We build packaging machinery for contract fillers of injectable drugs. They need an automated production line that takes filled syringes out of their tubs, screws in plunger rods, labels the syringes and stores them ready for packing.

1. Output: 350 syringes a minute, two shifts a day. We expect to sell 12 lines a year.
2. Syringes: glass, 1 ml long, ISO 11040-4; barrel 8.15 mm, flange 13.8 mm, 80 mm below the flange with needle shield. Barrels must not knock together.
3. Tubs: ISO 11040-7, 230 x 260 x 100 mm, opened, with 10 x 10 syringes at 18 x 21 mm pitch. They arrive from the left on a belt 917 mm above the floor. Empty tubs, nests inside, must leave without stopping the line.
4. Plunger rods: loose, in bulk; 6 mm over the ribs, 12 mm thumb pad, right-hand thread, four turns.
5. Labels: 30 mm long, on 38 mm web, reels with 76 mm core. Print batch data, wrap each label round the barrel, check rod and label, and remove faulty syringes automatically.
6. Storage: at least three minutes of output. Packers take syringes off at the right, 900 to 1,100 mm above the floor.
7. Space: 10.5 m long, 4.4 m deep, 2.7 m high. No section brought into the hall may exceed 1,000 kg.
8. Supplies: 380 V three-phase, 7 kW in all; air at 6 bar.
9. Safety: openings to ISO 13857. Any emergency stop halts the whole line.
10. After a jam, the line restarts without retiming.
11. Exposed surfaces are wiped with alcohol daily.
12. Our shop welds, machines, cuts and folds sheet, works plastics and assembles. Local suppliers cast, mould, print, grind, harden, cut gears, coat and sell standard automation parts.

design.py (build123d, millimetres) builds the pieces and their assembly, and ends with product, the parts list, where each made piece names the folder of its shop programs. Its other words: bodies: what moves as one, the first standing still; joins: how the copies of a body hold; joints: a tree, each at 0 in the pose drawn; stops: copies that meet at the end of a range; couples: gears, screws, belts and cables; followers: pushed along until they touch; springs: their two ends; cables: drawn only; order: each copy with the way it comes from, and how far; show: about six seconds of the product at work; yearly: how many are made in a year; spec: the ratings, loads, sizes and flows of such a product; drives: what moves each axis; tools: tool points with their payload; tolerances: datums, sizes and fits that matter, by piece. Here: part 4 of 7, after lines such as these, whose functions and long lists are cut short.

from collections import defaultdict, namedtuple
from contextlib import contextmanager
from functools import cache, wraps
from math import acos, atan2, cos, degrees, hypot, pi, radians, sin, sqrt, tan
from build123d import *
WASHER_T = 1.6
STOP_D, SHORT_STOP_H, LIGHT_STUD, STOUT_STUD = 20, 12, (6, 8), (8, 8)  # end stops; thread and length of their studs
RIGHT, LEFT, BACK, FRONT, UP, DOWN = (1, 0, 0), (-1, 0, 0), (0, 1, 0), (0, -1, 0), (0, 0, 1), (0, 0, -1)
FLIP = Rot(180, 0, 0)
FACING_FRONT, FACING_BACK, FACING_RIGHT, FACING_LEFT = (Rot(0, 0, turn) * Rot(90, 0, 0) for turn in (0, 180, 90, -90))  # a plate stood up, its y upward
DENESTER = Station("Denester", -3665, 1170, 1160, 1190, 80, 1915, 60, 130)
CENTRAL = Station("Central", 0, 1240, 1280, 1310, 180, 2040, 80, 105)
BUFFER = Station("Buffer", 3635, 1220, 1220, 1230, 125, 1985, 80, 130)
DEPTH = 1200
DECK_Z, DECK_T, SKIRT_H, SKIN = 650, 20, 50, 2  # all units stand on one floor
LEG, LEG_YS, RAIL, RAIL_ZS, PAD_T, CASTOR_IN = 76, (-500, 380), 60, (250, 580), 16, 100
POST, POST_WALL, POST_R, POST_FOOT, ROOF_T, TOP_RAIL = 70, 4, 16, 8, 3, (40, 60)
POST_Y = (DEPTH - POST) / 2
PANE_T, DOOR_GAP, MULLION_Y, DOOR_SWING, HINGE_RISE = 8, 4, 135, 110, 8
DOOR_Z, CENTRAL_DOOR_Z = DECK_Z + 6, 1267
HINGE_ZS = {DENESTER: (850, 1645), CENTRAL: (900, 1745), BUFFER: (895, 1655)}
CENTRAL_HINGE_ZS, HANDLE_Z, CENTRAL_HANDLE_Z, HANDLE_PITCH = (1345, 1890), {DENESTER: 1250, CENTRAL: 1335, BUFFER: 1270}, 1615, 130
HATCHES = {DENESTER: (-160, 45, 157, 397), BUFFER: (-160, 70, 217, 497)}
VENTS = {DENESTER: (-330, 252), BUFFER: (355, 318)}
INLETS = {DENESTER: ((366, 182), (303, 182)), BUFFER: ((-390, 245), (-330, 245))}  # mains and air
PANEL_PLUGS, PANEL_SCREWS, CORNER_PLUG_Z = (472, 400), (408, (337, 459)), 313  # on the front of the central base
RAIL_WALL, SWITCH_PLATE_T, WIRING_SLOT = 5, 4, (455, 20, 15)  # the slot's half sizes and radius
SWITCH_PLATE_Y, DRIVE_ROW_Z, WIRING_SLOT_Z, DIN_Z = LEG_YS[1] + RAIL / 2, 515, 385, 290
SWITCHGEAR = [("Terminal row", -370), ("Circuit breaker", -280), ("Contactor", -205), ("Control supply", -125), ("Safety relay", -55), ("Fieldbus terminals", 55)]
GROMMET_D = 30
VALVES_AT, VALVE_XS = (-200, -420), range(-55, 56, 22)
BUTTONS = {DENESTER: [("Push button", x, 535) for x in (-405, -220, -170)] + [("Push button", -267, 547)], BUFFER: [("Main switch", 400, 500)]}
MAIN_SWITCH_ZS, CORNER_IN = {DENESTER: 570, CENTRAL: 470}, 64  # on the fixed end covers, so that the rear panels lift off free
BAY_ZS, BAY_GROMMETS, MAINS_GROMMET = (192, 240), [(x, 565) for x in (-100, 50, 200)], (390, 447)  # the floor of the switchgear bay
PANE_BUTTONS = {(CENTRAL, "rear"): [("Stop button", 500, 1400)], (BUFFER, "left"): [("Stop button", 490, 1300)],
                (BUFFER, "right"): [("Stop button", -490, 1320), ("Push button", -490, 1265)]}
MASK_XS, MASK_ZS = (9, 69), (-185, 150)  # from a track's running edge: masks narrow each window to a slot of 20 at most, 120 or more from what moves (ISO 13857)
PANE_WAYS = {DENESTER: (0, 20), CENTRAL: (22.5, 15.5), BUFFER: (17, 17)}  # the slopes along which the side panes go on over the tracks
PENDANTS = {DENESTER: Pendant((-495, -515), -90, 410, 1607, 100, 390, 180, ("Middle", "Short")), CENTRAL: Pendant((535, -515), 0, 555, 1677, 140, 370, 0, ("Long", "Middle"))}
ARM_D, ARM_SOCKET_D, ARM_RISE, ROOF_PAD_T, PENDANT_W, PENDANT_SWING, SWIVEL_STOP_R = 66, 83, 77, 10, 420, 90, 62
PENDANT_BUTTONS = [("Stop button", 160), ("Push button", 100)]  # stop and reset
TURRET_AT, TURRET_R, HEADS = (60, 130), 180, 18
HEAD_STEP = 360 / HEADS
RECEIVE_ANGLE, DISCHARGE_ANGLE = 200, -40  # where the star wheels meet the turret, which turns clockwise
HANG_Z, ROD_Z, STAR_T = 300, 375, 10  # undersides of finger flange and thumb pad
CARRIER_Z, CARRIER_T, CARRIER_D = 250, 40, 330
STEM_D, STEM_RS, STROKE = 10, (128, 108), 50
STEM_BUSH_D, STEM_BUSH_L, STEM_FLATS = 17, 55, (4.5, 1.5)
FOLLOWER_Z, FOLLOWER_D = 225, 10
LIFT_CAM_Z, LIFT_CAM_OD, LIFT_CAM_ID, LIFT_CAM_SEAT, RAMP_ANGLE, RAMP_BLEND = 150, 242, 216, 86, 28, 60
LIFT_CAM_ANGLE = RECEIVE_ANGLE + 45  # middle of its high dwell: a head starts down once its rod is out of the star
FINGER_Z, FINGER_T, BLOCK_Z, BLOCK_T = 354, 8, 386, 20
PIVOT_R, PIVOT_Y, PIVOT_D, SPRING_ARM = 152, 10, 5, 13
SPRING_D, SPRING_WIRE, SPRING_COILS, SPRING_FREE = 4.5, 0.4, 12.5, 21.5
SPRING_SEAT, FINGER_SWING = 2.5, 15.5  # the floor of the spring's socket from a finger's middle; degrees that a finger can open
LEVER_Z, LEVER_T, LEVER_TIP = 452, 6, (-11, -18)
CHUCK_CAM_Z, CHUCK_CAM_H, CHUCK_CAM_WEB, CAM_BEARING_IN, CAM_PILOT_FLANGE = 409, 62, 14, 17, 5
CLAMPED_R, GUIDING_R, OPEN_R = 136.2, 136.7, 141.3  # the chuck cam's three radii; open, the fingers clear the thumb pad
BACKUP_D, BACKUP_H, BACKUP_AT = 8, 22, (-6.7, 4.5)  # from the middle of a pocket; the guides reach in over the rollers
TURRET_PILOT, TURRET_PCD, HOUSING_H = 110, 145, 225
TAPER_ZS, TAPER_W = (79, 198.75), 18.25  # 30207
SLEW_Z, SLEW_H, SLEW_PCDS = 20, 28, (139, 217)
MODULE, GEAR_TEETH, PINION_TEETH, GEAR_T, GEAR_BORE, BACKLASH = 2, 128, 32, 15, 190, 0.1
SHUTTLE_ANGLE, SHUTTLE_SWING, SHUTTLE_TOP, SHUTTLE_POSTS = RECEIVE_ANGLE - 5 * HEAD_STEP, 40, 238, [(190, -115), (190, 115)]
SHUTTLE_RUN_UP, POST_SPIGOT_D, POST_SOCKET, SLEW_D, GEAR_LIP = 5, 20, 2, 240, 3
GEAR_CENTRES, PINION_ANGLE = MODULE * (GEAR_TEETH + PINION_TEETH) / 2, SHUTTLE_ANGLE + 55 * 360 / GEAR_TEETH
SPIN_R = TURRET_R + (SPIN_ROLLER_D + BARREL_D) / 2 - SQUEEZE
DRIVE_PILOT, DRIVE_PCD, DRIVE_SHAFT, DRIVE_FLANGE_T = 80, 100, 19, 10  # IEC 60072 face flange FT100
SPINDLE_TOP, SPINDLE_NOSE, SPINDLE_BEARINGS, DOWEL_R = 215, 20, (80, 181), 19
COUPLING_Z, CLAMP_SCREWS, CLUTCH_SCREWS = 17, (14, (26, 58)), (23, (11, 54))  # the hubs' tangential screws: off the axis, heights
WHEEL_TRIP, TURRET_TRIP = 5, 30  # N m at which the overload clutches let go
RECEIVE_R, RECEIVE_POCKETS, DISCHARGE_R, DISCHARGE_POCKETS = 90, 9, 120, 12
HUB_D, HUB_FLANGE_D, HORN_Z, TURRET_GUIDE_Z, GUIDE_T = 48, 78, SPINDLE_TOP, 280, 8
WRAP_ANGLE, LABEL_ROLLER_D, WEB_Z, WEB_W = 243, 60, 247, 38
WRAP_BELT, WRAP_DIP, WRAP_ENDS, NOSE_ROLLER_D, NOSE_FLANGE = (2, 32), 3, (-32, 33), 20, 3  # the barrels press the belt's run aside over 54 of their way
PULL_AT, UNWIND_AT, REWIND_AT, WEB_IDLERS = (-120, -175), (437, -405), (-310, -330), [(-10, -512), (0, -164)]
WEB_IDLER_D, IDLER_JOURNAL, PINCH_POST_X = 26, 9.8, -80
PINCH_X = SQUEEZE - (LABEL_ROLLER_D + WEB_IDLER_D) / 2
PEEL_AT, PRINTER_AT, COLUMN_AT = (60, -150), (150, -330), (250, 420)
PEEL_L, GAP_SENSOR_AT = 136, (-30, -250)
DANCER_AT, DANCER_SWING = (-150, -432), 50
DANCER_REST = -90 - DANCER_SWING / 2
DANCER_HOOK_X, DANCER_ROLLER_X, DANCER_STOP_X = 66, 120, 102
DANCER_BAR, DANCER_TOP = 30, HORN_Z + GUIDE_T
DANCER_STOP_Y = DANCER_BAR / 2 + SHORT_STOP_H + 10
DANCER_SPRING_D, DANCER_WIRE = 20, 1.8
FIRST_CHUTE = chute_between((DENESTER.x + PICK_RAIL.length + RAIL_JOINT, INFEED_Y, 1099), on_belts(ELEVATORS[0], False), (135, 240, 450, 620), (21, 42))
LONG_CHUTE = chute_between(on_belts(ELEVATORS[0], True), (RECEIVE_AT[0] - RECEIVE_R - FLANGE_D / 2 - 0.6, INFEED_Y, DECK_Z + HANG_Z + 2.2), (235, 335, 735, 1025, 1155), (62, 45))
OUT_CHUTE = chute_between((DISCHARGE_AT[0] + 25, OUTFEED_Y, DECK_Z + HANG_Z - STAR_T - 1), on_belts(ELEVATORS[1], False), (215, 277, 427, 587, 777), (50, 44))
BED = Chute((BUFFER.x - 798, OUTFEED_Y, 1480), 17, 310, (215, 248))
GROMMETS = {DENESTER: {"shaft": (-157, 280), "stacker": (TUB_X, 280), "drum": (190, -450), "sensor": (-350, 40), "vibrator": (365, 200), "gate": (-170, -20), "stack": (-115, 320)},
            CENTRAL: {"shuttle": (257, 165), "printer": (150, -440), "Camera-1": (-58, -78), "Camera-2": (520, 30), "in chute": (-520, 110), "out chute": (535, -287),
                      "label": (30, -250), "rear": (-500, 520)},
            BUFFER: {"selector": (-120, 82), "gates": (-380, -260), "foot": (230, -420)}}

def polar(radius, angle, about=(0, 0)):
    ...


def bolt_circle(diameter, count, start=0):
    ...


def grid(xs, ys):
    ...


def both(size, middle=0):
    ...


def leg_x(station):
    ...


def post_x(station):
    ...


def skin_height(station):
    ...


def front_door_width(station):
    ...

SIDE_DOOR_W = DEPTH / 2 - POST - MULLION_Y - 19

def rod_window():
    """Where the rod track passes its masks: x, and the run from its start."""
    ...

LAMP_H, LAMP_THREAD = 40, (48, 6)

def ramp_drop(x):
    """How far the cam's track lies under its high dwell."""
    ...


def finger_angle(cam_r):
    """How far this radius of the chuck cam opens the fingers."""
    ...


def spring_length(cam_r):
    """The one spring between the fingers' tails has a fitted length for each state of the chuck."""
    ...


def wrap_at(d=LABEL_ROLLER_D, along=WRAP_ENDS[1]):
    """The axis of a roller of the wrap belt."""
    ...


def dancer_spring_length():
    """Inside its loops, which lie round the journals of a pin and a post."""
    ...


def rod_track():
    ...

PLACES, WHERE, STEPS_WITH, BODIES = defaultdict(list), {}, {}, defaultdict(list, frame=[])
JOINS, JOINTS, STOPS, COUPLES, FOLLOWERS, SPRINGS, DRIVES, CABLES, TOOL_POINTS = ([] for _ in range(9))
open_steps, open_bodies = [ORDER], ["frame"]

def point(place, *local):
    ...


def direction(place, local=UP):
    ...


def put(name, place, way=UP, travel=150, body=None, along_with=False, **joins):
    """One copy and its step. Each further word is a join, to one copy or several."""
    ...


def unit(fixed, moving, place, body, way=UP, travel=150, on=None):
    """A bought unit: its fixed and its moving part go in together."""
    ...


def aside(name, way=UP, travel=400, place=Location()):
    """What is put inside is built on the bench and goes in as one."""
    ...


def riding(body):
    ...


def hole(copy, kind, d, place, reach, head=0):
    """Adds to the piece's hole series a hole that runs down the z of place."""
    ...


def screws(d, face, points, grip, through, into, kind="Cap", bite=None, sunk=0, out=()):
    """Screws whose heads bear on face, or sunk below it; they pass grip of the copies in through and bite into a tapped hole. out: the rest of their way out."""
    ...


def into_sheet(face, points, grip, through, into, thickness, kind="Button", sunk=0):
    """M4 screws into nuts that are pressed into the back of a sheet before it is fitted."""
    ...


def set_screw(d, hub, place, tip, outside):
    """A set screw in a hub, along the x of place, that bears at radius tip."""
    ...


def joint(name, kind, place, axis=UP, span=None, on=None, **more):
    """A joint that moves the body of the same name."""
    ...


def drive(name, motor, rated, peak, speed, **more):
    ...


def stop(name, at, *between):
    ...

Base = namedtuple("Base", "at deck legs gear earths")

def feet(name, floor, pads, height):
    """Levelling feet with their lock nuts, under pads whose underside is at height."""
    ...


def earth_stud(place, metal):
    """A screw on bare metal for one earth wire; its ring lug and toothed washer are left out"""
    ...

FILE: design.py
@contextmanager
def base(station, drives, computers=()):
    """The welded frame on its feet. The deck is built up on trestles and lowered onto it; pan, switchgear and air units follow."""
    at, name, x, like = Pos(station.x, 0, 0), station.name, leg_x(station), DENESTER if station is DENESTER else CENTRAL
    upright, low = like.name + " leg", like.bottom + 20
    corners = grid(both(x), LEG_YS)
    columns = [at * Pos(cx, cy, 0) * Rot(0, 0, 180 * (cx < 0)) for cx, cy in corners]
    with aside(name + " frame"):
        legs = [put(upright, columns[0] * Pos(0, 0, low + PAD_T))]
        ends = [put("Side rail", at * Pos(-x, LEG_YS[0] + LEG / 2, z) * FACING_BACK, weld=legs[0]) for z in RAIL_ZS]
        legs.append(put(upright, columns[1] * Pos(0, 0, low + PAD_T), FRONT, weld=ends))
        rails = [put(name + " rail", at * Pos(LEG / 2 - x, y, z) * FACING_RIGHT, weld=post) for y, post in zip(LEG_YS, legs) for z in RAIL_ZS]
        legs += [put(upright, columns[2 + k] * Pos(0, 0, low + PAD_T), RIGHT, weld=rails[2 * k:2 * k + 2]) for k in (0, 1)]
        for z in RAIL_ZS:
            put("Side rail", at * Pos(x, LEG_YS[0] + LEG / 2, z) * FACING_BACK, LEFT, weld=legs[2:])
        pads = [put("Foot pad", column * Pos(0, 0, low), DOWN, weld=post) for column, post in zip(columns, legs)]
        caps = [put("Foot pad", column * Pos(0, 0, DECK_Z - DECK_T - PAD_T), weld=post) for column, post in zip(columns, legs)]
        feet("Machine foot", columns, pads, low)
        if station is DENESTER:
            for column, pad in zip(columns, pads):
                hole(pad, "tapped", 12, WHERE[put("Castor", column * Pos(-CASTOR_IN, 0, low), DOWN)] * FLIP, PAD_T)
    with aside(name + " deck", travel=500):
        frame = Base(at, put(name + " deck", at * Pos(0, 0, DECK_Z - DECK_T)), legs, {}, [])
        for k, spot in enumerate(GROMMETS[station].values()):
            put("Grommet", at * Pos(*spot, DECK_Z), along_with=k > 0, press=frame.deck)
        yield frame
    screws(8, at * Pos(0, 0, DECK_Z), [(px, cy) for cx, cy in corners for px in both(20, cx)], DECK_T, frame.deck, caps, sunk=8.5)
    pan_top = at * Pos(0, 0, RAIL_ZS[0] + RAIL / 2 + SKIN)
    pan = put("Floor pan", pan_top * Pos(0, 0, -SKIN), [(0, 0, 5), (0, -1000, 0)])
    screws(5, pan_top, [(px, py) for py in LEG_YS for px in both(450)], SKIN, pan, rails[::2], "Button")
    regulator = put("Air regulator", pan_top * Pos(-40, LEG_YS[0], 0), FRONT)
    screws(5, WHERE[regulator] * Pos(0, 0, 4), grid(both(36), [0]), 4 + SKIN, [regulator, pan], rails[0])
    valves = put("Valve terminal", pan_top * Pos(*VALVES_AT, 0), FRONT)
    into_sheet(WHERE[valves] * Pos(0, 0, 24), grid(both(78), [0]), 24, valves, pan, SKIN, "Cap")
    wall = at * Pos(0, SWITCH_PLATE_Y + SWITCH_PLATE_T, 0) * FACING_BACK
    board = put("Mounting plate", wall * Pos(0, 0, -SWITCH_PLATE_T))
    screws(5, wall, [(px, z) for z in RAIL_ZS for px in both(475)], SWITCH_PLATE_T, board, rails[2:], "Button")
    put("Edge trim", WHERE[board], press=board)
    tray = put("Bay floor", at * FACING_RIGHT, RIGHT, 250)
    screws(5, at * Pos(0, LEG_YS[1] + LEG / 2 + SKIN, BAY_ZS[1] - 10) * FACING_BACK, grid(both(-562), [0]), SKIN, tray, legs[1::2], "Button")
    for k, spot in enumerate(BAY_GROMMETS + [MAINS_GROMMET] * (station in INLETS)):
        hole(tray, "clear", GROMMET_D, WHERE[put("Grommet", at * Pos(*spot, BAY_ZS[0] - SKIN / 2) * FLIP, travel=30, along_with=k > 0, press=tray)], SKIN)
    for place, metal, lead in ((wall * Pos(-455, 345, 0), board, 28), (at * Pos(x, LEG_YS[1] + LEG / 2, 400) * FACING_BACK, legs[3], 28), (at * Pos(480, 470, DECK_Z - DECK_T) * FLIP, frame.deck, 220)):
        frame.earths.append((point(earth_stud(place, metal), 0, 0, 2), point(place, 0, 0, lead)))
    rail = put("Din rail", wall * Pos(0, DIN_Z, 0))
    screws(4, wall * Pos(0, DIN_Z, 1), grid((-430, -170, 137, 430), [0]), 1, rail, board, "Button")
    gear = {device: put(device, wall * Pos(px, DIN_Z, 0), along_with=k > 0, clamp=rail) for k, (device, px) in enumerate(SWITCHGEAR)}
    gear.update({task: put("Control computer", wall * Pos(px, DIN_Z, 0), along_with=True, clamp=rail) for task, px in computers})
    books = {axis: put(kind, wall * Pos(70 * k - 420, DRIVE_ROW_Z, 0), along_with=k > 0) for k, (axis, kind) in enumerate(drives.items())}
    for book in books.values():
        screws(4, WHERE[book] * Pos(0, 0, 5), [(0, -80)], 5, book, board, "Button")
        screws(4, WHERE[book] * Pos(0, 0, 5), [(0, 80)], 5 + SWITCH_PLATE_T, [book, board], rails[3], bite=5)
    frame.gear.update(gear, **books, regulator=regulator, valves=valves)


def panel_mount(name, place, sheet, out=(), thickness=SKIN):
    """A 22 mm fitting with its nut behind a panel."""
    fitting = put(name, place, travel=50)
    put("Panel nut", place * Pos(0, 0, -thickness - 5), [(0, 0, -38), *out])
    hole(sheet, "clear", 22.3, place, thickness)
    return fitting


def panel_stud(place, sheet):
    """An earth stud through a panel, on a patch that is masked from the paint; its ring lug, toothed washer and top nut are left out"""
    into_sheet(place, [(0, 0)], 0, [], sheet, SKIN)
    return [point(place, 0, 0, -12), point(place, 0, 0, -45)]


def hinges(name, wall, x, heights, hand, post, leaf, thickness, **more):
    """A pair of round hinges; hand is 1 if the leaf lies to their right. Gives the steps that hang it."""
    joint(name, "hinge", wall * Pos(x, sum(heights) / 2, HINGE_RISE), (0, -hand, 0), (0, DOOR_SWING), on="frame", **more)
    seats = [wall * Pos(x, z, 0) * Rot(0, 0, 90 - 90 * hand) for z in heights]
    pairs = [unit("Hinge foot", "Hinge disc", seat, name, on="frame") for seat in seats]
    with riding(name):
        screws(5, wall * Pos(x + 26 * hand, 0, -thickness) * Rot(0, 180, 0), grid([0], heights), thickness, leaf, [pair[1] for pair in pairs], "Button", bite=6)
    stop(name, DOOR_SWING, leaf, pairs[0][0])

    def hang(sheet=0):
        for seat, (foot, _) in zip(seats, pairs):
            fixing = (seat * Pos(-POST / 2, 0, 5), grid([0], both(15)), 5, foot, post)
            into_sheet(*fixing, sheet) if sheet else screws(4, *fixing, "Button", bite=5)
    return hang


def guard_door(station, name, piece, wall, x, hand, width, heights, handle_z, post, rail, sill, sill_z=DECK_Z, **more):
    """Both free corners shut against a switch with a catch. Gives the upper and the lower one."""
    switch_x, rail_z = x + hand * (width - 42), station.top - ROOF_T - TOP_RAIL[1]
    switches, magnet_zs = [], (rail_z - 35, sill_z + 25)
    for z, tilt, carrier in ((rail_z, 90, rail), (sill_z, -90, sill)):
        outward = direction(Rot(-tilt, 0, 0), (0, 0, 150))
        switches.append(put("Door switch", wall * Pos(switch_x, z, -POST / 2) * Rot(tilt, 0, 0), [(0, 0, 60), outward]))
        screws(4, WHERE[switches[-1]] * Pos(0, 0, 45), grid(both(26), [0]), 45, switches[-1], carrier, bite=5, out=[outward])
    with aside(name, place=wall):
        with riding(name):
            leaf = put(piece, wall * Pos(x, 0, -PANE_T / 2) * Rot(0, 90 - 90 * hand, 0) * Pos(0, 0, -PANE_T / 2))
            magnets = [put("Door magnet", wall * Pos(switch_x, z, -PANE_T - 15), DOWN) for z in magnet_zs]
            screws(5, wall, grid([switch_x], magnet_zs), PANE_T, leaf, magnets, "Button")
            if handle_z:
                handle = put("Handle", wall * Pos(x + hand * (width - 96), handle_z, 0))
                screws(6, WHERE[handle] * Pos(0, 0, -PANE_T) * FLIP, grid([0], both(HANDLE_PITCH / 2)), PANE_T, leaf, handle, "Button")
        hang = hinges(name, wall, x, heights, hand, post, leaf, PANE_T, **more)
    hang()
    stop(name, 0, magnets[0], switches[0])
    return switches


def through_deck(switch, deck, beside, behind):
    """A bush for the lead of a switch that stands on the deck. Gives the lead."""
    hole(deck, "clear", 12, WHERE[put("Cable bush", WHERE[switch] * Pos(beside, behind, 0), travel=20, press=deck)], DECK_T)
    return on(switch, (0, 12, 30), (0, behind, 30), (beside, behind, 30))


def pane_buttons(station, word, sheet, wall):
    return [panel_mount(kind, wall * Pos(x, z, PANE_T), sheet, [(0, 0, -150)], PANE_T) for kind, x, z in PANE_BUTTONS.get((station, word), ())]


def window_masks():
    """Two halves over each track window, fitted once the line stands. beam: the hand on which one runs beside the track."""
    for station, word, chute, beam in ((DENESTER, "right", FIRST_CHUTE, 0), (CENTRAL, "left", LONG_CHUTE, 1), (CENTRAL, "right", OUT_CHUTE, 0), (CENTRAL, "rear", rod_track(), 0), (BUFFER, "left", BED, -1)):
        if word == "rear":
            (x, run), y, facing = rod_window(), DEPTH / 2 + 1.5 * PANE_T, FACING_BACK
        else:
            side, facing = (-1, FACING_LEFT) if word == "left" else (1, FACING_RIGHT)
            x, y = station.x + side * (station.guard / 2 + 1.5 * PANE_T), chute.start[1]
            run = x - chute.start[0]
        middle = Pos(x, y, round(chute.start[2] - run * tan(radians(chute.fall)))) * facing
        for hand in (1, -1):
            piece, *way = ("Slotted mask", BACK, 200) if hand == beam else ("Window mask", [(30, 0, 0), (0, 0, 70 * hand), (0, 400, 0)])
            mask = put(piece, middle * Rot(0, 90 - 90 * hand, 0) * Pos(0, 0, -PANE_T / 2), *way)
            screws(4, middle * Pos(0, 0, PANE_T / 2), grid([hand * (MASK_XS[1] - 12)], (MASK_ZS[0] + 20, MASK_ZS[1] - 20)), PANE_T, mask, f"{station.name} {word} pane-1")


def guard(station, deck):
    """The welded guard frame with its roof, panes and doors. Gives the roof, the pad for a pendant, the upper door switches, the leads of the lower ones, and the buttons."""
    at, name, x, half = Pos(station.x, 0, 0), station.name, post_x(station), station.guard / 2
    corners, rail_z = grid(both(x), both(POST_Y)), station.top - ROOF_T - TOP_RAIL[1] / 2
    stood = [at * Pos(cx, cy, DECK_Z + POST_FOOT) * Rot(0, 0, turn) for (cx, cy), turn in zip(corners, (0, -90, 0, 90))]
    pad = None
    with aside(name + " guard", travel=1300):
        posts = [put(name + " post", stood[0])]
        sides = [put("Side top rail", at * Pos(-x, POST / 2 - POST_Y, rail_z) * FACING_BACK, weld=posts[0])]
        posts.append(put(name + " post", stood[1], LEFT, weld=sides[0]))
        rails = [put(name + " top rail", at * Pos(POST / 2 - x, y, rail_z) * FACING_RIGHT, weld=post) for y, post in zip(both(POST_Y), posts)]
        sill = (put("Transom", at * Pos(POST / 2 - x, -POST_Y, CENTRAL_DOOR_Z - 13.5) * FACING_RIGHT, weld=posts[0]), CENTRAL_DOOR_Z - 6) if station is CENTRAL else (deck, DECK_Z)
        posts += [put(name + " post", place, way, weld=rail) for place, way, rail in zip(stood[2:], (RIGHT, FRONT), rails)]
        if station is CENTRAL:
            JOINS.append([posts[2], sill[0], "weld"])
        sides.append(put("Side top rail", at * Pos(x, POST / 2 - POST_Y, rail_z) * FACING_BACK, LEFT, weld=posts[2:]))
        plugs = [put("Post foot", at * Pos(cx, cy, DECK_Z), DOWN, weld=post) for (cx, cy), post in zip(corners, posts)]
        mullions, tabs = [], []
        for side, rail in zip((-1, 1), sides):
            foot = at * Pos(side * (half - 7.5), MULLION_Y, DECK_Z) * Rot(0, 0, 90 - 90 * side)
            mullions.append(put(name + " mullion", foot * Pos(0, 0, 4), RIGHT, weld=rail))
            tabs.append(put("Mullion foot", foot, DOWN, weld=mullions[-1]))
        lid = put(name + " roof", at * Pos(0, 0, station.top - ROOF_T), weld=rails + sides)
        for turn in (0, 180):
            put(name + " fascia", at * Pos(0, 0, station.top - station.fascia) * Rot(0, 0, turn), FRONT, 620, weld=lid)
        if station in PENDANTS:
            pad = put("Roof pad", at * Pos(*PENDANTS[station].at, station.top) * Rot(0, 0, PENDANTS[station].heading), weld=lid)
            hole(lid, "clear", 24, WHERE[pad], ROOF_T)
    for cx, post in zip(both(x), posts[::2]):
        inlet = at * Pos(cx, POST / 2 - POST_Y, post_hole_z(station)) * FACING_BACK
        hole(post, "clear", GROMMET_D, WHERE[put("Grommet", inlet, travel=30, press=post)], POST_WALL)
    for cy, pair in zip(both(POST_Y), (plugs[::2], plugs[1::2])):
        screws(8, at * Pos(0, cy, DECK_Z - DECK_T) * FLIP, grid(both(21, -x) + both(21, x), [0]), DECK_T, deck, pair, bite=8)
    for tab in tabs:
        screws(6, WHERE[tab] * Pos(0, 0, 4), [(-25, 0)], 4, tab, deck, "Button", out=[(0, 60, 0), (200, 0, 0)])
    front, rear = at * Pos(0, -DEPTH / 2, 0) * FACING_FRONT, at * Pos(0, DEPTH / 2, 0) * FACING_BACK
    heights = (DECK_Z + 50, 1320, station.top - 150)
    screws(4, rear * Pos(0, 0, PANE_T), grid((x, -x), heights), PANE_T, put(name + " rear pane", at * Pos(0, DEPTH / 2 + PANE_T, 0) * FACING_FRONT, DOWN, 760), posts[1::2], "Button", bite=4)
    switches, leads, buttons = [], [], pane_buttons(station, "rear", name + " rear pane-1", rear)
    for k, (side, word, way) in enumerate(zip((-1, 1), ("left", "right"), PANE_WAYS[station])):
        wall = at * Pos(side * half, 0, 0) * (FACING_RIGHT if side > 0 else FACING_LEFT)
        fixed = put(f"{name} {word} pane", at * Pos(side * (half + PANE_T / 2) - PANE_T / 2, 0, 0) * FACING_RIGHT, (0, -side * sin(radians(way)), side * cos(radians(way))), 950)
        screws(4, wall * Pos(0, 0, PANE_T), grid((-side * POST_Y, side * MULLION_Y), heights[::2]), PANE_T, fixed, [posts[2 * k], mullions[k]], "Button", bite=4)
        buttons += pane_buttons(station, word, fixed, wall)
        beside = guard_door(station, f"{name.lower()} {word} side door", name + " side door", wall, side * (DEPTH / 2 - POST), -side, SIDE_DOOR_W,
                            HINGE_ZS[station], HANDLE_Z[station], posts[2 * k + 1], sides[k], deck)
        hinge_zs, handle_z = (CENTRAL_HINGE_ZS, CENTRAL_HANDLE_Z) if station is CENTRAL else (HINGE_ZS[station], station is BUFFER and HANDLE_Z[station])
        first = {"after": {"denester pendant": -PENDANT_SWING}} if (station, side) == (DENESTER, -1) else {}
        ahead = guard_door(station, f"{name.lower()} {word} door", name + " door", front, side * (half - POST), -side, front_door_width(station),
                           hinge_zs, handle_z, posts[2 * k], rails[0], *sill, **first)
        switches += [beside[0], ahead[0]]
        leads += [through_deck(beside[1], deck, 45 * side, 64), on(ahead[1], (0, 12, 8), (0, 40, 8), (side * (x - 90), 40, 8)) if station is CENTRAL else through_deck(ahead[1], deck, 70 * side, 27)]
    if station is CENTRAL:
        screws(4, front * Pos(0, 0, PANE_T), grid(both(x), (heights[0] + 30, CENTRAL_DOOR_Z - 50)), PANE_T, put("Central front pane", front), posts[::2], "Button", bite=4)
    return lid, pad, switches, leads, buttons


def post_hole_z(station):
    """Where cables enter a guard post."""
    return station.top - ROOF_T - TOP_RAIL[1] - 22


def service_hatch(station, front, sheet):
    x0, x1, z0, z1 = HATCHES[station]
    name, hand = station.name.lower() + " hatch", 1 if station is BUFFER else -1
    hinge_x, free_x = (x0, x1)[::hand]
    edge = front * Pos(free_x, z1 - 45, -SKIN - 5) * Rot(0, 0, 90 - 90 * hand)
    catch = put("Hatch stop", edge, DOWN)
    screws(4, edge * Pos(11, 0, SKIN + 5), grid([0], both(15)), SKIN, sheet, catch, "Button", bite=4)
    with aside(name, place=front):
        leaf = put(station.name + " hatch", front * Pos(0, 0, -SKIN), body=name)
        if station is BUFFER:
            with riding(name):
                grip = front * Pos(-20, (z0 + z1) / 2, 0)
                screws(6, grip * Pos(0, 0, -SKIN) * FLIP, grid([0], both(HANDLE_PITCH / 2)), SKIN, leaf, put("Handle", grip), "Button")
        hang = hinges(name, front, hinge_x, (z0 + 50, z1 - 55), hand, sheet, leaf, SKIN, after={name + " latch": 90})
    hang(SKIN)
    lock = front * Pos(free_x - 30 * hand, (z0 + z1) / 2, 0) * Rot(0, 0, 90 - 90 * hand)
    with riding(name):
        joint(name + " latch", "hinge", lock)  # its quarter-turn stops lie inside the barrel
        barrel, plug = unit("Latch barrel", "Latch plug", lock, name + " latch")
        put("Panel nut", lock * Pos(0, 0, -SKIN - 5), DOWN)
        JOINTS[-1]["holds_by"] = [barrel, plug]
    hole(leaf, "clear", 22.3, lock, SKIN)
    with riding(name + " latch"):
        screws(5, lock * Pos(0, 0, -18) * FLIP, [(0, 0)], 3, put("Latch tongue", lock, DOWN), plug, "Button")
    stop(name, 0, leaf, catch)


def skins(station, frame):
    """End covers, panels with their fittings, and the skirt round the deck. Gives the buttons and the leads of the earth studs."""
    at, name, high = frame.at, station.name, skin_height(station)
    middle, buttons, studs, ends = station.bottom + high / 2, [], [], []
    for k, side in enumerate((-1, 1)):
        turn = Rot(0, 0, 90 - 90 * side) if station is CENTRAL else Rot(0, 90 - 90 * side, 0)
        wall = at * Pos(side * station.width / 2, 0, middle) * (FACING_RIGHT if side > 0 else FACING_LEFT)
        with aside(f"{name} end cover {k + 1}", travel=170, place=wall):
            cover = put(name + " end cover", at * Pos(side * station.width / 2, 0, middle) * turn * Pos(0, 0, -high / 2))
            if station is not DENESTER:
                fan, size, deep = ("Filter fan", 140, 42) if station is BUFFER else ("Large filter fan", 200, 34) if side > 0 else ("Vent grille", 180, 12)
                into_sheet(wall * Pos(0, 0, deep), grid(both(size / 2 - 7), [0]), deep, put(fan, wall, travel=40), cover, SKIN, "Cap", deep - 10)
            front, rear = (at * Pos(side * (station.width / 2 - CORNER_IN), way * DEPTH / 2, 0) * facing for way, facing in ((-1, FACING_FRONT), (1, FACING_BACK)))
            if station is CENTRAL:
                panel_mount("Blanking plug", front * Pos(0, CORNER_PLUG_Z, 0), cover)
                panel_mount("Mains gland" if side > 0 else "Air inlet", rear * Pos(0, CORNER_PLUG_Z, 0), cover)
            if station in MAIN_SWITCH_ZS:
                over = MAIN_SWITCH_ZS[station] - middle
                fitting = panel_mount("Main switch" if side > 0 else "Blanking plug", wall * Pos(440, over, 0) if station is CENTRAL else rear * Pos(0, middle + side * over, 0), cover)
                buttons += [fitting] * (side > 0)
                studs.append(panel_stud(wall * Pos(440, 0, 0) if station is CENTRAL else rear * Pos(0, middle, 0), cover))
        ends.append(cover)
        screws(5, wall, grid([side * y for y in LEG_YS], both(high / 2 - 105)), SKIN, cover, frame.legs[2 * k:2 * k + 2], "Button")
    for word, facing in (("front", FACING_FRONT), ("rear", FACING_BACK)):
        wall = at * facing * Pos(0, 0, DEPTH / 2 + SKIN)
        with aside(f"{name} {word} panel", travel=70, place=wall):
            sheet = put(f"{name} {word} panel", wall * Pos(0, 0, -SKIN))
            if word == "front" and station is CENTRAL:
                for x in both(PANEL_PLUGS[0]):
                    panel_mount("Blanking plug", wall * Pos(x, PANEL_PLUGS[1], 0), sheet)
                studs += [panel_stud(wall * Pos(PANEL_SCREWS[0], z, 0), sheet) for z in PANEL_SCREWS[1]][:1]
            if word == "front" and station in HATCHES:
                for fitting, spot in zip(("Mains gland", "Air inlet"), INLETS[station]):
                    panel_mount(fitting, wall * Pos(*spot, 0), sheet)
                studs.append(panel_stud(wall * Pos(INLETS[station][0][0], 340, 0), sheet))
                into_sheet(wall * Pos(*VENTS[station], 12), grid(both(83), [0]), 12, put("Vent grille", wall * Pos(*VENTS[station], 0)), sheet, SKIN, "Cap", 2)
                buttons += [panel_mount(kind, wall * Pos(x, z, 0), sheet) for kind, x, z in BUTTONS[station]]
                service_hatch(station, wall, sheet)
            if word == "front" and station is DENESTER:
                label = put("Name plate", wall * Pos(262, 510, 0))
                into_sheet(WHERE[label] * Pos(0, 0, SKIN), grid(both(118), [0]), SKIN, label, sheet, SKIN)
        covers = ends if word == "front" else ends[::-1]
        into_sheet(wall * Pos(0, middle, 0), grid(both(station.width / 2 - station.corner - 12), both(high / 2 - 60)), SKIN, sheet, covers, SKIN)
        skirt = put(name + " skirt", at * Pos(0, 0, DECK_Z - SKIRT_H) * Rot(0, 0, 180 * (word == "rear")), FRONT, 620)
        screws(5, at * facing * Pos(0, DECK_Z - DECK_T / 2, DEPTH / 2 + 10), grid(both(450), [0]), SKIN, skirt, frame.deck, "Button")
    return buttons, studs


def signal_tower(station, lid, side, foot, height, lamps):
    place = Pos(station.x + side * post_x(station), -POST_Y, station.top)
    tower = put(foot, place)
    for k, colour in enumerate(lamps):
        put(colour + " lamp", place * Pos(0, 0, height + LAMP_H * k))
    into_sheet(place * Pos(0, 0, 8), grid(both(23), [0]), 8, tower, lid, ROOF_T, "Cap")
    hole(lid, "clear", 12, place, ROOF_T)
    return tower


def grip_tube(socket, place):
    for z in both(9):
        set_screw(8, socket, place * Pos(0, 0, z), ARM_D / 2, ARM_SOCKET_D / 2)


def pendant(station, pad):
    """Gives its touch panel, and its stop and reset buttons."""
    size, name, body = PENDANTS[station], station.name, station.name.lower() + " pendant"
    foot = Pos(station.x, 0, 0) * Pos(*size.at, station.top + ROOF_PAD_T) * Rot(0, 0, size.heading)
    corner = foot * Pos(size.reach, 0, ARM_RISE)
    top = Pos(corner.position.X, corner.position.Y, size.top) * Rot(0, 0, size.facing)
    fixed, head = unit("Swivel base", "Swivel elbow", foot, body)
    joint(body, "hinge", foot * Pos(0, 0, 20), span=(-PENDANT_SWING, 0), holds_by=[fixed, head])
    for angle in (70, 145, 215, 290):
        screws(5, foot * Pos(0, 0, 8), [polar(45, angle)], 8, fixed, pad, "Button", out=[(*polar(100, angle), 0)])
    for end, way in ((0, 1), (-PENDANT_SWING, -1)):
        stop(body, end, head, end_stop("Tall end stop", foot * Pos(*polar(-SWIVEL_STOP_R, end + way * (90 - degrees(acos(18 / SWIVEL_STOP_R)))), 0), pad))
    with riding(body):
        put(size.tubes[0] + " arm tube", foot * Pos(50, 0, ARM_RISE) * FACING_RIGHT)
        grip_tube(head, foot * Pos(71, 0, ARM_RISE) * FACING_RIGHT)
        bend = put("Arm elbow", corner * Rot(0, 0, 180), LEFT)
        grip_tube(bend, corner * Pos(-71, 0, 0) * FACING_RIGHT)
        put(size.tubes[1] + " arm tube", top * Pos(0, 0, 70), DOWN)
        grip_tube(bend, corner * Pos(0, 0, -91) * Rot(0, 0, 90))
        with aside(name + " pendant case", DOWN, 100):
            face = put(name + " pendant face", top * FACING_FRONT)
            case = put(name + " pendant case", top * Pos(0, 0, -size.high), LEFT, weld=face)
            put("Keyboard tray", top * Pos(size.deep / 2, PENDANT_W / 2 - 20, -size.high) * FACING_FRONT, FRONT, weld=face)
            collar = put("Case coupling", top)
            screws(5, top * Pos(0, 0, -SKIN) * FLIP, bolt_circle(78, 4, 45), SKIN, face, collar, "Button", out=[(0, 0, 140), (200, 0, 0)])
            hole(face, "clear", 44, top, SKIN)  # wider than the coupling's bore, so that no cable lies on the sheet's edge
            end = top * Pos(0, 0, -size.high / 2) * (FACING_BACK if size.facing else FACING_FRONT) * Pos(0, 0, PENDANT_W / 2)
            screws(6, end * Pos(0, 0, -SKIN) * FLIP, grid([0], both(HANDLE_PITCH / 2)), SKIN, case, put("Handle", end), "Button", out=[(0, 0, 190), (200, 0, 0)])
            glass = top * Pos(size.deep / 2, 0, -155) * FACING_RIGHT
            buttons = [panel_mount(kind, glass * Pos(x, -178, 0), face, [(-x, 178, 0), (0, 0, 150)]) for kind, x in PENDANT_BUTTONS]
            screen = put("Touch panel", glass)
            into_sheet(glass * Pos(0, 0, 12), grid(both(173), both(126)), 12, screen, face, SKIN, "Cap", 2)
            back = top * Pos(1 - size.deep / 2, 0, -size.high / 2) * FACING_LEFT
            into_sheet(back * Pos(0, 0, 6), grid(both(152), [0]), 6, put("Pendant lid", back), case, SKIN)
        grip_tube(collar, top * Pos(0, 0, 91) * Rot(0, 0, 90))
    return screen, buttons


def bearing(name, place, way, housing, shaft, inner_body, outer_body=None, parts=("outer", "inner")):
    outer, inner = unit(f"{name} {parts[0]}", f"{name} {parts[1]}", place, inner_body, way, 200, on=outer_body)
    JOINS.extend([[outer, housing, "press"], [inner, shaft, "press"]])


def key_holes(housing, place, radius, d, clamp_screws):
    """A hole in line with the tangential screw of each clamp hub."""
    offset, heights = clamp_screws
    for z in heights:
        hole(housing, "slanted", d, place * Pos(radius, offset, z) * FACING_RIGHT, radius)


def spindle(name, place, deck, motor, link="Spindle coupling", phase=0):
    """A spindle on the deck with its motor under it. Gives the spindle and the motor's two parts."""
    joint(name, "hinge", place * Pos(0, 0, SPINDLE_BEARINGS[1]))
    with aside(name + " spindle"):
        housing = put("Spindle housing", place)
        # The upper bearing goes on by its inner ring; a split ring under the flange then drives seal and outer ring home, and a sleeve both rings of the lower one
        with aside(name + " shaft", travel=220):
            shaft = put("Spindle", place * Rot(0, 0, phase), body=name)
            put("Spindle seal", place * Pos(0, 0, SPINDLE_BEARINGS[1] + 12), DOWN, 200, press=housing)
            bearing("Spindle bearing", place * Pos(0, 0, SPINDLE_BEARINGS[1]), DOWN, housing, shaft, name)
        bearing("Spindle bearing", place * Pos(0, 0, SPINDLE_BEARINGS[0]), DOWN, housing, shaft, name)
        with riding(name):
            put("Spindle circlip", place * Pos(0, 0, SPINDLE_BEARINGS[0] - 1.25), DOWN, snap=shaft)
            joiner = put(link, place * Pos(0, 0, COUPLING_Z), DOWN, clamp=shaft)
            put("Dowel", WHERE[shaft] * Pos(DOWEL_R, 0, SPINDLE_TOP - 12), press=shaft)
    hole(shaft, "reamed", 6, WHERE[shaft] * Pos(DOWEL_R, 0, SPINDLE_TOP), 12)
    hole(shaft, "tapped", 8, place * Pos(0, 0, SPINDLE_TOP + 4), 18)
    key_holes(housing, place * Rot(0, 0, 30), 57, 8, CLAMP_SCREWS)
    case, output = unit(motor, motor + " shaft", place * Pos(0, 0, -DECK_T), name, DOWN, 45)
    JOINS.append([joiner, output, "clamp"])
    screws(6, place * Pos(0, 0, -DECK_T - DRIVE_FLANGE_T) * FLIP, bolt_circle(DRIVE_PCD, 4), DECK_T + DRIVE_FLANGE_T, [case, deck], housing)
    return shaft, (case, output)


def dowels(face, spots, under, over, thickness):
    """Dowels that stand 8 out of one piece and locate the next."""
    for k, spot in enumerate(spots):
        put("Dowel", face * Pos(*spot, -8), along_with=k > 0, press=under)
        hole(under, "reamed", 6, face * Pos(*spot, 0), 20)
        hole(over, "reamed", 6, face * Pos(*spot, thickness), thickness)


def head_drop(angle):
    """How far the head at this angle has come down: its roller lies on the cam's track."""
    c, s, r = cos(radians(angle - LIFT_CAM_ANGLE)), sin(radians(angle - LIFT_CAM_ANGLE)), FOLLOWER_D / 2
    touches = grid((STEM_RS[0] - STEM_FLATS[0] - 7.7, LIFT_CAM_OD / 2), [r * k / 40 for k in range(-30, 31)])
    return min(ramp_drop(along * c - across * s) + r - sqrt(r * r - across * across) for along, across in touches)


def cam_follower(face, carrier, thickness):
    roller = put("Cam follower", face, travel=20)
    hole(carrier, "reamed", 3, face, thickness)
    put("Follower nut", face * Pos(0, 0, -thickness) * FLIP, travel=8)
    return roller


def turret_head(number, centre):
    """Two stems, a block, two fingers on pivots and a pressure pin."""
    travelled = (number - 1) * HEAD_STEP
    cam_r, spring_name = (CLAMPED_R, "Clamping spring") if number <= 4 else (GUIDING_R, "Eased spring") if number <= 9 else (OPEN_R, "Opened spring")
    drop, opened = head_drop(RECEIVE_ANGLE - travelled), finger_angle(cam_r)
    head = centre * Rot(0, 0, RECEIVE_ANGLE - travelled) * Pos(0, 0, -drop)
    slide, leading, trailing, presser = (f"{part} {number}" for part in ("chuck slide", "leading finger", "trailing finger", "pressure head"))
    lead_at, trail_at = (head * Pos(PIVOT_R, side * PIVOT_Y, FINGER_Z) * Rot(0, 0, side * opened) for side in (1, -1))
    joint(slide, "slide", head * Pos(STEM_RS[0], 0, CARRIER_Z + drop + CARRIER_T / 2), span=(round(drop - STROKE, 2), round(drop, 2)))
    with aside(f"head {number}", travel=200), riding(slide):
        chuck = put("Chuck block", head * Pos(0, 0, BLOCK_Z))
        top = head * Pos(0, 0, BLOCK_Z + BLOCK_T)
        stems = [put(name, head * Pos(r, 0, FOLLOWER_Z), DOWN) for name, r in zip(("Outer stem", "Inner stem"), STEM_RS)]
        for r in STEM_RS:
            hole(chuck, "socket", STEM_D, head * Pos(r, 0, BLOCK_Z) * FLIP, 8)
        screws(5, top, [(r, 0) for r in STEM_RS], BLOCK_T - 8, chuck, stems, sunk=5.5)
        hole(chuck, "reamed", 6, top * Pos(TURRET_R, 0, 0), BLOCK_T)
        joint(presser, "slide", top * Pos(TURRET_R, 0, 0), span=(0, BLOCK_Z - ROD_Z - 6), holds_by="load")
        pin = put("Pressure pin", head * Pos(TURRET_R, 0, ROD_Z + 3), DOWN, body=presser)
        weight = put("Pressure weight", top * Pos(TURRET_R, 0, 0), body=presser)
        with riding(presser):
            set_screw(3, weight, WHERE[weight] * Pos(0, 0, 6), 4.97 / 2, 14)
        stop(presser, 0, weight, chuck)
        stop(presser, BLOCK_Z - ROD_Z - 6, pin, chuck)
        fingers = []
        for body, at, pivot_name, finger_name, lying in ((leading, lead_at, "Long pivot", "Leading finger", Location()), (trailing, trail_at, "Short pivot", "Trailing finger", Pos(0, 0, FINGER_T) * FLIP)):
            hole(chuck, "reamed", PIVOT_D, at * Pos(0, 0, BLOCK_Z + BLOCK_T - FINGER_Z), BLOCK_Z + BLOCK_T - FINGER_Z)
            joint(body, "hinge", at * Pos(0, 0, BLOCK_Z + BLOCK_T / 2 - FINGER_Z), UP if body == leading else DOWN, (round(-0.5 - opened, 2), round(FINGER_SWING - opened, 2)))
            with riding(body):
                fingers.append(put(finger_name, at * lying, BACK, 30))
                put(pivot_name, at, clamp=fingers[-1])
                screws(3, at * lying * Pos(-7, 5, FINGER_T / 2) * FACING_BACK, [(0, 0)], 5, fingers[-1], fingers[-1])
                hole(fingers[-1], "socket", SPRING_D + 1, at * lying * Pos(-SPRING_ARM, -5, FINGER_T / 2) * FACING_FRONT, 5 - SPRING_SEAT)
            if body == leading:
                length = spring_length(cam_r)
                seat = head * Pos(PIVOT_R - SPRING_ARM * cos(radians(opened)) + SPRING_SEAT * sin(radians(opened)), length / 2, FINGER_Z + FINGER_T / 2) * FACING_FRONT
                SPRINGS.append({"copy": put(spring_name, seat, travel=20, body=leading), "from": [leading, point(seat)], "to": [trailing, point(seat, 0, 0, length)]})
        with riding(leading):
            arm = lead_at * Pos(0, 0, LEVER_Z - FINGER_Z) * Rot(0, 0, degrees(atan2(LEVER_TIP[1], LEVER_TIP[0])))
            lever = put("Chuck lever", arm)
            hole(lever, "reamed", PIVOT_D, arm * Pos(0, 0, LEVER_T), LEVER_T)
            set_screw(3, lever, arm * Pos(0, 0, LEVER_T / 2) * Rot(0, 0, 180), PIVOT_D / 2, 7)
            roller = cam_follower(arm * Pos(hypot(*LEVER_TIP), 0, LEVER_T), lever, LEVER_T)
    with riding(slide):
        follower = cam_follower(head * Pos(STEM_RS[0] - STEM_FLATS[0], 0, FOLLOWER_Z) * FACING_LEFT, stems[0], sum(STEM_FLATS))
    FOLLOWERS.extend({"joint": name, "between": pair, "toward": -1} for name, pair in ((slide, [follower, "Lifting cam-1"]), (leading, [roller, "Chuck cam-1"])))
    COUPLES.append({"follows": trailing, "drive": leading, "ratio": 1, "between": fingers[::-1]})


def shuttle(centre, deck, housing):
    """Three spin rollers travel with three barrels for two pitches, and swing back during the third."""
    swing, gear_z = centre * Rot(0, 0, SHUTTLE_ANGLE), SLEW_Z + SLEW_H
    joint("shuttle", "hinge", centre * Pos(0, 0, SLEW_Z + SLEW_H / 2), DOWN, (-SHUTTLE_RUN_UP, SHUTTLE_SWING + SHUTTLE_RUN_UP))
    inner, outer = unit("Slewing ring inner", "Slewing ring outer", swing * Pos(0, 0, SLEW_Z), "shuttle", travel=250)
    screws(8, centre * Pos(0, 0, gear_z), bolt_circle(SLEW_PCDS[0], 4, 45), SLEW_H, inner, housing, sunk=8.5)
    axle = centre * Rot(0, 0, PINION_ANGLE) * Pos(GEAR_CENTRES, 0, 0)
    joint("shuttle pinion", "hinge", axle * Pos(0, 0, -DECK_T))
    motor = unit("Axis servo", "Axis servo shaft", axle * Pos(0, 0, -DECK_T), "shuttle pinion", DOWN, 60)
    screws(6, axle * Pos(0, 0, -DECK_T - DRIVE_FLANGE_T) * FLIP, bolt_circle(DRIVE_PCD, 4), DRIVE_FLANGE_T, motor[0], deck)
    with riding("shuttle pinion"):
        pinion = put("Shuttle pinion", axle * Pos(0, 0, gear_z) * Rot(0, 0, 180 / PINION_TEETH))
        for z in both(9, 18):
            set_screw(8, pinion, axle * Pos(0, 0, z), DRIVE_SHAFT / 2 - 1, 22)
    with riding("shuttle"):
        gear = put("Shuttle gear", swing * Pos(0, 0, gear_z), travel=250)
        with aside("roller carriage"):
            top = put("Shuttle plate", swing * Pos(0, 0, SHUTTLE_TOP))
            for k in (1, 2, 3):
                name, seat = f"spin roller {k}", swing * Rot(0, 0, (2 - k) * HEAD_STEP) * Pos(SPIN_R, 0, SHUTTLE_TOP)
                joint(name, "hinge", seat)
                servo = unit("Spin servo", "Spin servo shaft", seat, name, DOWN)
                screws(4, seat * Pos(0, 0, -6) * FLIP, bolt_circle(46, 2, 45), 6, servo[0], top)
                with riding(name):
                    set_screw(3, put("Spin roller", seat * Pos(0, 0, 10)), seat * Pos(0, 0, 16), 3, 11)
                drive(name, servo, 0.32, 0.95, 18000)
            posts = [put("Shuttle post", swing * Pos(x, y, gear_z + GEAR_T + 10), DOWN) for x, y in SHUTTLE_POSTS]
            screws(8, swing * Pos(0, 0, SHUTTLE_TOP + 8), SHUTTLE_POSTS, 8 - POST_SOCKET, top, posts)
            arm = put("Shuttle arm", swing * Pos(0, 0, gear_z + GEAR_T), DOWN)
            screws(8, WHERE[arm] * FLIP, SHUTTLE_POSTS, 10 - POST_SOCKET, arm, posts[::-1])
        for x, y in SHUTTLE_POSTS:
            hole(arm, "socket", POST_SPIGOT_D, WHERE[arm] * Pos(x, y, 10), POST_SOCKET)
            hole(top, "socket", POST_SPIGOT_D, WHERE[top] * Pos(x, y, 0) * FLIP, POST_SOCKET)
        dowels(WHERE[arm], bolt_circle(SLEW_PCDS[1], 2, 90), gear, arm, 10)
        screws(8, WHERE[arm] * Pos(0, 0, 10), bolt_circle(SLEW_PCDS[1], 6), GEAR_T + 10, [arm, gear], outer, bite=10)
    COUPLES.append({"follows": "shuttle pinion", "drive": "shuttle", "ratio": GEAR_TEETH / PINION_TEETH, "between": [pinion, gear]})
    drive("shuttle", motor, 44, 130, 900)

def turret(centre, deck):
    joint("turret", "hinge", centre * Pos(0, 0, TAPER_ZS[1]), DOWN)
    timed = centre * Rot(0, 0, RECEIVE_ANGLE)
    with aside("turret spindle"):
        housing = put("Turret housing", centre)
        with aside("turret shaft", travel=220):
            shaft = put("Turret spindle", timed, body="turret")
            put("Turret seal", centre * Pos(0, 0, TAPER_ZS[1] + TAPER_W), DOWN, 200, press=housing)
            bearing("Taper bearing", centre * Pos(0, 0, TAPER_ZS[1]), DOWN, housing, shaft, "turret", parts=("cup", "cone"))
        bearing("Taper bearing", centre * Pos(0, 0, TAPER_ZS[0]), DOWN, housing, shaft, "turret", parts=("cup", "cone"))
        put("Turret lock nut", centre * Pos(0, 0, TAPER_ZS[0] - 8), DOWN, body="turret")
        clutch = put("Overload clutch", centre, DOWN, body="turret", clamp=shaft)
        put("Dowel", timed * Pos(30, 0, CARRIER_Z - 10), body="turret", press=shaft)
    hole(shaft, "reamed", 6, timed * Pos(30, 0, CARRIER_Z), 18)
    key_holes(housing, centre * Rot(0, 0, 3), 84, 10, CLUTCH_SCREWS)
    motor = unit("Turret servo", "Turret servo shaft", centre * Pos(0, 0, -DECK_T), "turret", DOWN, 55)
    JOINS.append([clutch, motor[1], "clamp"])
    screws(6, centre * Pos(0, 0, -DECK_T - DRIVE_FLANGE_T) * FLIP, bolt_circle(TURRET_PCD, 6), DECK_T + DRIVE_FLANGE_T, [motor[0], deck], housing)
    drive("turret", motor, TURRET_TRIP, TURRET_TRIP, 360)
    shuttle(centre, deck, housing)
    cam = put("Lifting cam", centre * Rot(0, 0, LIFT_CAM_ANGLE) * Pos(0, 0, LIFT_CAM_Z))
    screws(5, WHERE[cam], bolt_circle(102, 4), 12, cam, housing)


def backup_rollers(wheel, timed, pitch_r, pockets):
    """Two behind each pocket of a lower star, for the barrel to spin on."""
    for k, (pocket, y) in enumerate(grid(range(pockets), both(BACKUP_AT[1]))):
        roller = put("Backup roller", timed * Rot(0, 0, -360 * pocket / pockets) * Pos(pitch_r + BACKUP_AT[0], y, CARRIER_Z), along_with=k > 0, press=wheel)
        hole(wheel, "drilled", 4, WHERE[roller] * Pos(0, 0, -STAR_T) * FLIP, STAR_T)


def turret_with_heads(centre):
    timed, shaft = centre * Rot(0, 0, RECEIVE_ANGLE), "Turret spindle-1"
    with aside("turret"), riding("turret"):
        carrier = put("Turret carrier", timed * Pos(0, 0, CARRIER_Z))
        hole(carrier, "reamed", 6, timed * Pos(30, 0, CARRIER_Z + CARRIER_T), CARRIER_T)
        spokes = [timed * Rot(0, 0, -k * HEAD_STEP) for k in range(HEADS)]
        for k, (spoke, r) in enumerate(grid(spokes, STEM_RS)):
            put("Stem bush", spoke * Pos(r, 0, HANG_Z - STEM_BUSH_L), along_with=k > 0, press=carrier)
            hole(carrier, "reamed", STEM_BUSH_D, spoke * Pos(r, 0, CARRIER_Z + CARRIER_T), CARRIER_T)
        ring_screws = bolt_circle(310, 6, 1.5 * HEAD_STEP)
        lower = put("Pocket ring", timed * Pos(0, 0, CARRIER_Z) * FLIP)
        screws(5, WHERE[lower] * Pos(0, 0, STAR_T), ring_screws, STAR_T, lower, carrier, "Button")
        backup_rollers(lower, timed, TURRET_R, HEADS)
        upper = put("Pocket ring", timed * Pos(0, 0, HANG_Z - STAR_T))
        screws(5, timed * Pos(0, 0, HANG_Z), ring_screws, STAR_T, upper, carrier, "Button")
        for number in range(1, HEADS + 1):
            turret_head(number, centre)
    with riding("turret"):
        pilot = put("Cam pilot", timed * Pos(0, 0, CARRIER_Z + CARRIER_T), travel=200)
        screws(8, WHERE[pilot] * Pos(0, 0, CAM_PILOT_FLANGE), bolt_circle(60, 4, 45), CARRIER_T + CAM_PILOT_FLANGE, [pilot, carrier], shaft, bite=10)


def posts_on(deck, name, top, spots, thickness=DECK_T, way=UP, dowel=0):
    """Round posts, screwed from under the plate that they stand on. A dowel at this radius keeps the first from turning."""
    if dowel:
        key = top * Pos(*spots[0], 0) * Pos(dowel, 0, 0)
        put("Dowel", key * Pos(0, 0, -10), press=deck)
        hole(deck, "reamed", 6, key, 10)
    standing = [put(name, top * Pos(x, y, 0), way, along_with=k > 0) for k, (x, y) in enumerate(spots)]
    if dowel:
        hole(standing[0], "drilled", 6.1, key * FLIP, 8)
    screws(8, top * Pos(0, 0, -thickness) * FLIP, [(x, -y) for x, y in spots], thickness, deck, standing)
    return standing


def guide(deck, name, post, centre, height, lugs, way, **how):
    spots = [polar(lugs[0], angle) for angle in lugs[1]]
    standing = posts_on(deck, post, centre, spots)
    rail = put(name, centre * Pos(0, 0, height), way, 40)
    open_steps[-1][-1].update(how)
    for spot, carrier in zip(spots, standing):
        washer = put("Large washer", centre * Pos(*spot, height + GUIDE_T), travel=20)
        screws(6, WHERE[washer] * Pos(0, 0, WASHER_T), [(0, 0)], GUIDE_T + WASHER_T, rail, carrier, "Button", bite=6)


def on_spindle(name, shaft):
    """Tooling goes on over the spindle's nose and its dowel."""
    seat = WHERE[shaft] * Pos(0, 0, SPINDLE_TOP)
    hub = put(name, seat)
    hole(hub, "drilled", 6.1, seat * Pos(DOWEL_R, 0, 0) * FLIP, 6)
    return hub


def star_on(hub, piece, face):
    wheel = put(piece, face * Pos(0, 0, -STAR_T))
    screws(5, face, bolt_circle(64, 3), STAR_T, wheel, hub, "Button")
    return wheel


def discharge_wheel(shaft):
    timed = WHERE[shaft]
    with riding("discharge wheel"):
        with aside("discharge wheel"):
            hub = on_spindle("Discharge hub", shaft)
            backup_rollers(star_on(hub, "Discharge star", timed * Pos(0, 0, CARRIER_Z - STAR_T) * FLIP), timed, DISCHARGE_R, DISCHARGE_POCKETS)
            star_on(hub, "Discharge star", timed * Pos(0, 0, HANG_Z))
        put("Hub knob", timed * Pos(0, 0, HANG_Z - 1), travel=180)


def receiving_wheel(shaft):
    """Two stars hold the barrel upright, and a third carries its rod."""
    timed = WHERE[shaft]
    with riding("receiving wheel"):
        with aside("receiving wheel", [(0, 0, 4.5), (-40, 0, 0), (0, 0, 300)], place=timed):
            hub = on_spindle("Discharge hub", shaft)
            star_on(hub, "Barrel star", timed * Pos(0, 0, CARRIER_Z - STAR_T) * FLIP)
            stack = [put("Barrel star", timed * Pos(0, 0, HANG_Z) * FLIP, DOWN), put("Receiving hub", timed * Pos(0, 0, HANG_Z)), put("Rod star", timed * Pos(0, 0, ROD_Z - STAR_T))]
            screws(5, timed * Pos(0, 0, ROD_Z), bolt_circle(64, 3), ROD_Z - HANG_Z + STAR_T, stack[1:], hub, sunk=4)
        open_steps[-1][-1]["aside"] = dict.fromkeys(BODIES["pressure head 1"], [0, 0, 4])
        put("Long hub knob", timed * Pos(0, 0, ROD_Z - 1), travel=180)


def wrap_belt(top, deck, sleeve):
    (x0, y0), (x1, y1) = wrap_at(), wrap_at(NOSE_ROLLER_D, WRAP_ENDS[0])
    axle = top * Pos(x1, y1, WEB_Z)
    post, = posts_on(deck, "Web idler post", top, [(x1, y1)])
    joint("wrap nose", "hinge", axle * Pos(0, 0, WEB_W / 2))
    roller = put("Nose roller", axle, body="wrap nose")
    washer = put("Large washer", axle * Pos(0, 0, WEB_W + 0.5))
    screws(6, WHERE[washer] * Pos(0, 0, 1.6), [(0, 0)], 1.6, [], post, "Button")
    belt = put("Wrap belt", top * Pos(x0, y0, WEB_Z + NOSE_FLANGE) * Rot(0, 0, degrees(atan2(y1 - y0, x1 - x0))), "wound")  # stretched over the flange
    COUPLES.append({"follows": "wrap nose", "drive": "label wrap", "between": [roller, sleeve], "belt": belt})


def dancer(top, deck):
    """The web draws the arm round against its spring until the reel's brake slips; a post at each end catches it."""
    rest = top * Pos(*DANCER_AT, 0) * Rot(0, 0, DANCER_REST)
    under = rest * Pos(0, 0, DANCER_TOP - DANCER_BAR) * FLIP
    pins = posts_on(deck, "Web idler post", top, [DANCER_AT])
    joint("dancer", "hinge", rest * Pos(0, 0, WEB_Z + WEB_W / 2), span=(0, DANCER_SWING))
    with aside("dancer", travel=150), riding("dancer"):
        arm = put("Dancer arm", rest * Pos(0, DANCER_BAR / 2, 0) * FACING_FRONT)
        hole(arm, "reamed", 10, rest * Pos(0, 0, WEB_Z + WEB_W), WEB_W)
        hole(arm, "drilled", 20.25, under, DANCER_BAR)
        for x in (DANCER_HOOK_X, DANCER_ROLLER_X):
            pins.append(put("Pinch pin", rest * Pos(x, 0, 0)))
            put("Large washer", under * Pos(x, 0, 0))
            screws(6, under * Pos(0, 0, WASHER_T), [(x, 0)], DANCER_BAR + WASHER_T, arm, pins[-1], bite=8)
        joint("dancer roller", "hinge", rest * Pos(DANCER_ROLLER_X, 0, WEB_Z + WEB_W / 2))
        put("Web idler", rest * Pos(DANCER_ROLLER_X, 0, WEB_Z), body="dancer roller")
        pads = [end_stop("Short end stop", rest * Pos(DANCER_STOP_X, 0, HORN_Z - STOP_D / 2) * facing * Pos(0, 0, DANCER_BAR / 2), arm) for facing in (FACING_FRONT, FACING_BACK)]
    posts = []
    for end, way, pad, name in zip((0, DANCER_SWING), (-1, 1), pads, ("Web idler post", "Horn post")):
        posts += posts_on(deck, name, rest * Rot(0, 0, end), [(DANCER_STOP_X, way * DANCER_STOP_Y)])
        stop("dancer", end, pad, posts[-1])
    pull = Rot(0, 0, -degrees(atan2(DANCER_STOP_Y, DANCER_STOP_X - DANCER_HOOK_X)))
    hook = rest * Pos(DANCER_HOOK_X, 0, WEB_Z + DANCER_WIRE / 2) * pull * Pos(-IDLER_JOURNAL / 2, 0, 0) * FACING_RIGHT
    SPRINGS.append({"copy": put("Dancer spring", hook, BACK, body="dancer"), "from": ["dancer", point(hook)], "to": ["frame", point(hook, 0, 0, dancer_spring_length())]})
    for pin, body in zip(pins + posts[:1], ("frame", "dancer", "dancer", "frame")):
        with riding(body):
            washer = put("Large washer", WHERE[pin] * Pos(0, 0, WEB_Z + WEB_W + 0.5))
            screws(6, WHERE[washer] * Pos(0, 0, WASHER_T), [(0, 0)], WASHER_T, [], pin, "Button")


def labeller(top, deck):
    motors = {}
    for name, at in (("label wrap", wrap_at()), ("label feed", PULL_AT)):
        shaft, motors[name] = spindle(name, top * Pos(*at, 0), deck, "Axis servo")
        drive(name, motors[name], 11, 32, 3600)
        with riding(name):
            core = on_spindle("Roller core", shaft)
            screws(8, WHERE[core] * Pos(0, 0, 45), [(0, 0)], 41, [], shaft)
            put("Roller sleeve", WHERE[shaft] * Pos(0, 0, WEB_Z), press=core)
    for name, at, motor, link in (("label unwind", UNWIND_AT, "Unwind brake", "Spindle coupling"), ("backing rewind", REWIND_AT, "Feeder motor", "Slip clutch")):
        shaft, motors[name] = spindle(name, top * Pos(*at, 0), deck, motor, link)
        with riding(name):
            hub = on_spindle("Reel hub", shaft)
            screws(5, WHERE[shaft] * Pos(0, 0, WEB_Z), bolt_circle(94, 2), 4, put("Reel disc", WHERE[shaft] * Pos(0, 0, WEB_Z - 4)), hub, "Countersunk", bite=8)
            put("Label roll", WHERE[shaft] * Pos(0, 0, WEB_Z))
            put("Reel cap", WHERE[shaft] * Pos(0, 0, HANG_Z - 5))
            put("Hub knob", WHERE[shaft] * Pos(0, 0, HANG_Z - 1))
    drive("backing rewind", motors["backing rewind"], 1, 1, 420)
    del motors["label unwind"]
    wrap_belt(top, deck, "Roller sleeve-1")
    post, = posts_on(deck, "Horn post", top, [GAP_SENSOR_AT])
    screws(6, top * Pos(0, 0, HORN_Z + 6), [GAP_SENSOR_AT], 6, put("Gap sensor", top * Pos(*GAP_SENSOR_AT, HORN_Z)), post, "Button")
    standing = posts_on(deck, "Web idler post", top, WEB_IDLERS)
    pull = top * Pos(*PULL_AT, 0)
    post, = posts_on(deck, "Horn post", pull, [(PINCH_POST_X, 0)])
    with aside("pinch arm"):
        arm = put("Pinch arm", pull * Pos(0, 0, HORN_Z))
        standing.append(put("Pinch pin", pull * Pos(PINCH_X, 0, 0)))
        screws(6, WHERE[arm] * FLIP, [(PINCH_X, 0)], GUIDE_T, arm, standing[-1], "Button")
    screws(6, WHERE[arm] * Pos(0, 0, GUIDE_T), [(PINCH_POST_X, 0)], GUIDE_T, arm, post, "Button")
    rollers = WEB_IDLERS + [(PULL_AT[0] + PINCH_X, PULL_AT[1])]
    for name, z in (("Web idler", WEB_Z), ("Large washer", WEB_Z + WEB_W + 0.5)):
        for k, at in enumerate(rollers):
            put(name, top * Pos(*at, z), along_with=k > 0)
    screws(6, top * Pos(0, 0, WEB_Z + WEB_W + 2.1), rollers, WASHER_T, [], standing, "Button")
    dancer(top, deck)
    return motors


def peel_and_print(top, deck):
    peel = put("Peel plate", top * Pos(*PEEL_AT, 0))
    screws(6, WHERE[peel] * Pos(0, 0, 3), grid((12, 58), [23]), 3, peel, deck, "Button")
    stay, = posts_on(deck, "Horn post", WHERE[peel], [(50, -10)])
    screws(5, WHERE[peel] * Pos(50, 3, HORN_Z - 30) * FACING_BACK, [(0, 0)], 3, peel, stay, "Button")
    post, = posts_on(deck, "Printer post", top, [PRINTER_AT])
    printer = put("Printer", top * Pos(*PRINTER_AT, 185))
    screws(6, WHERE[printer] * Pos(0, 0, -10) * FLIP, grid(both(44), [0]), 10, post, printer)
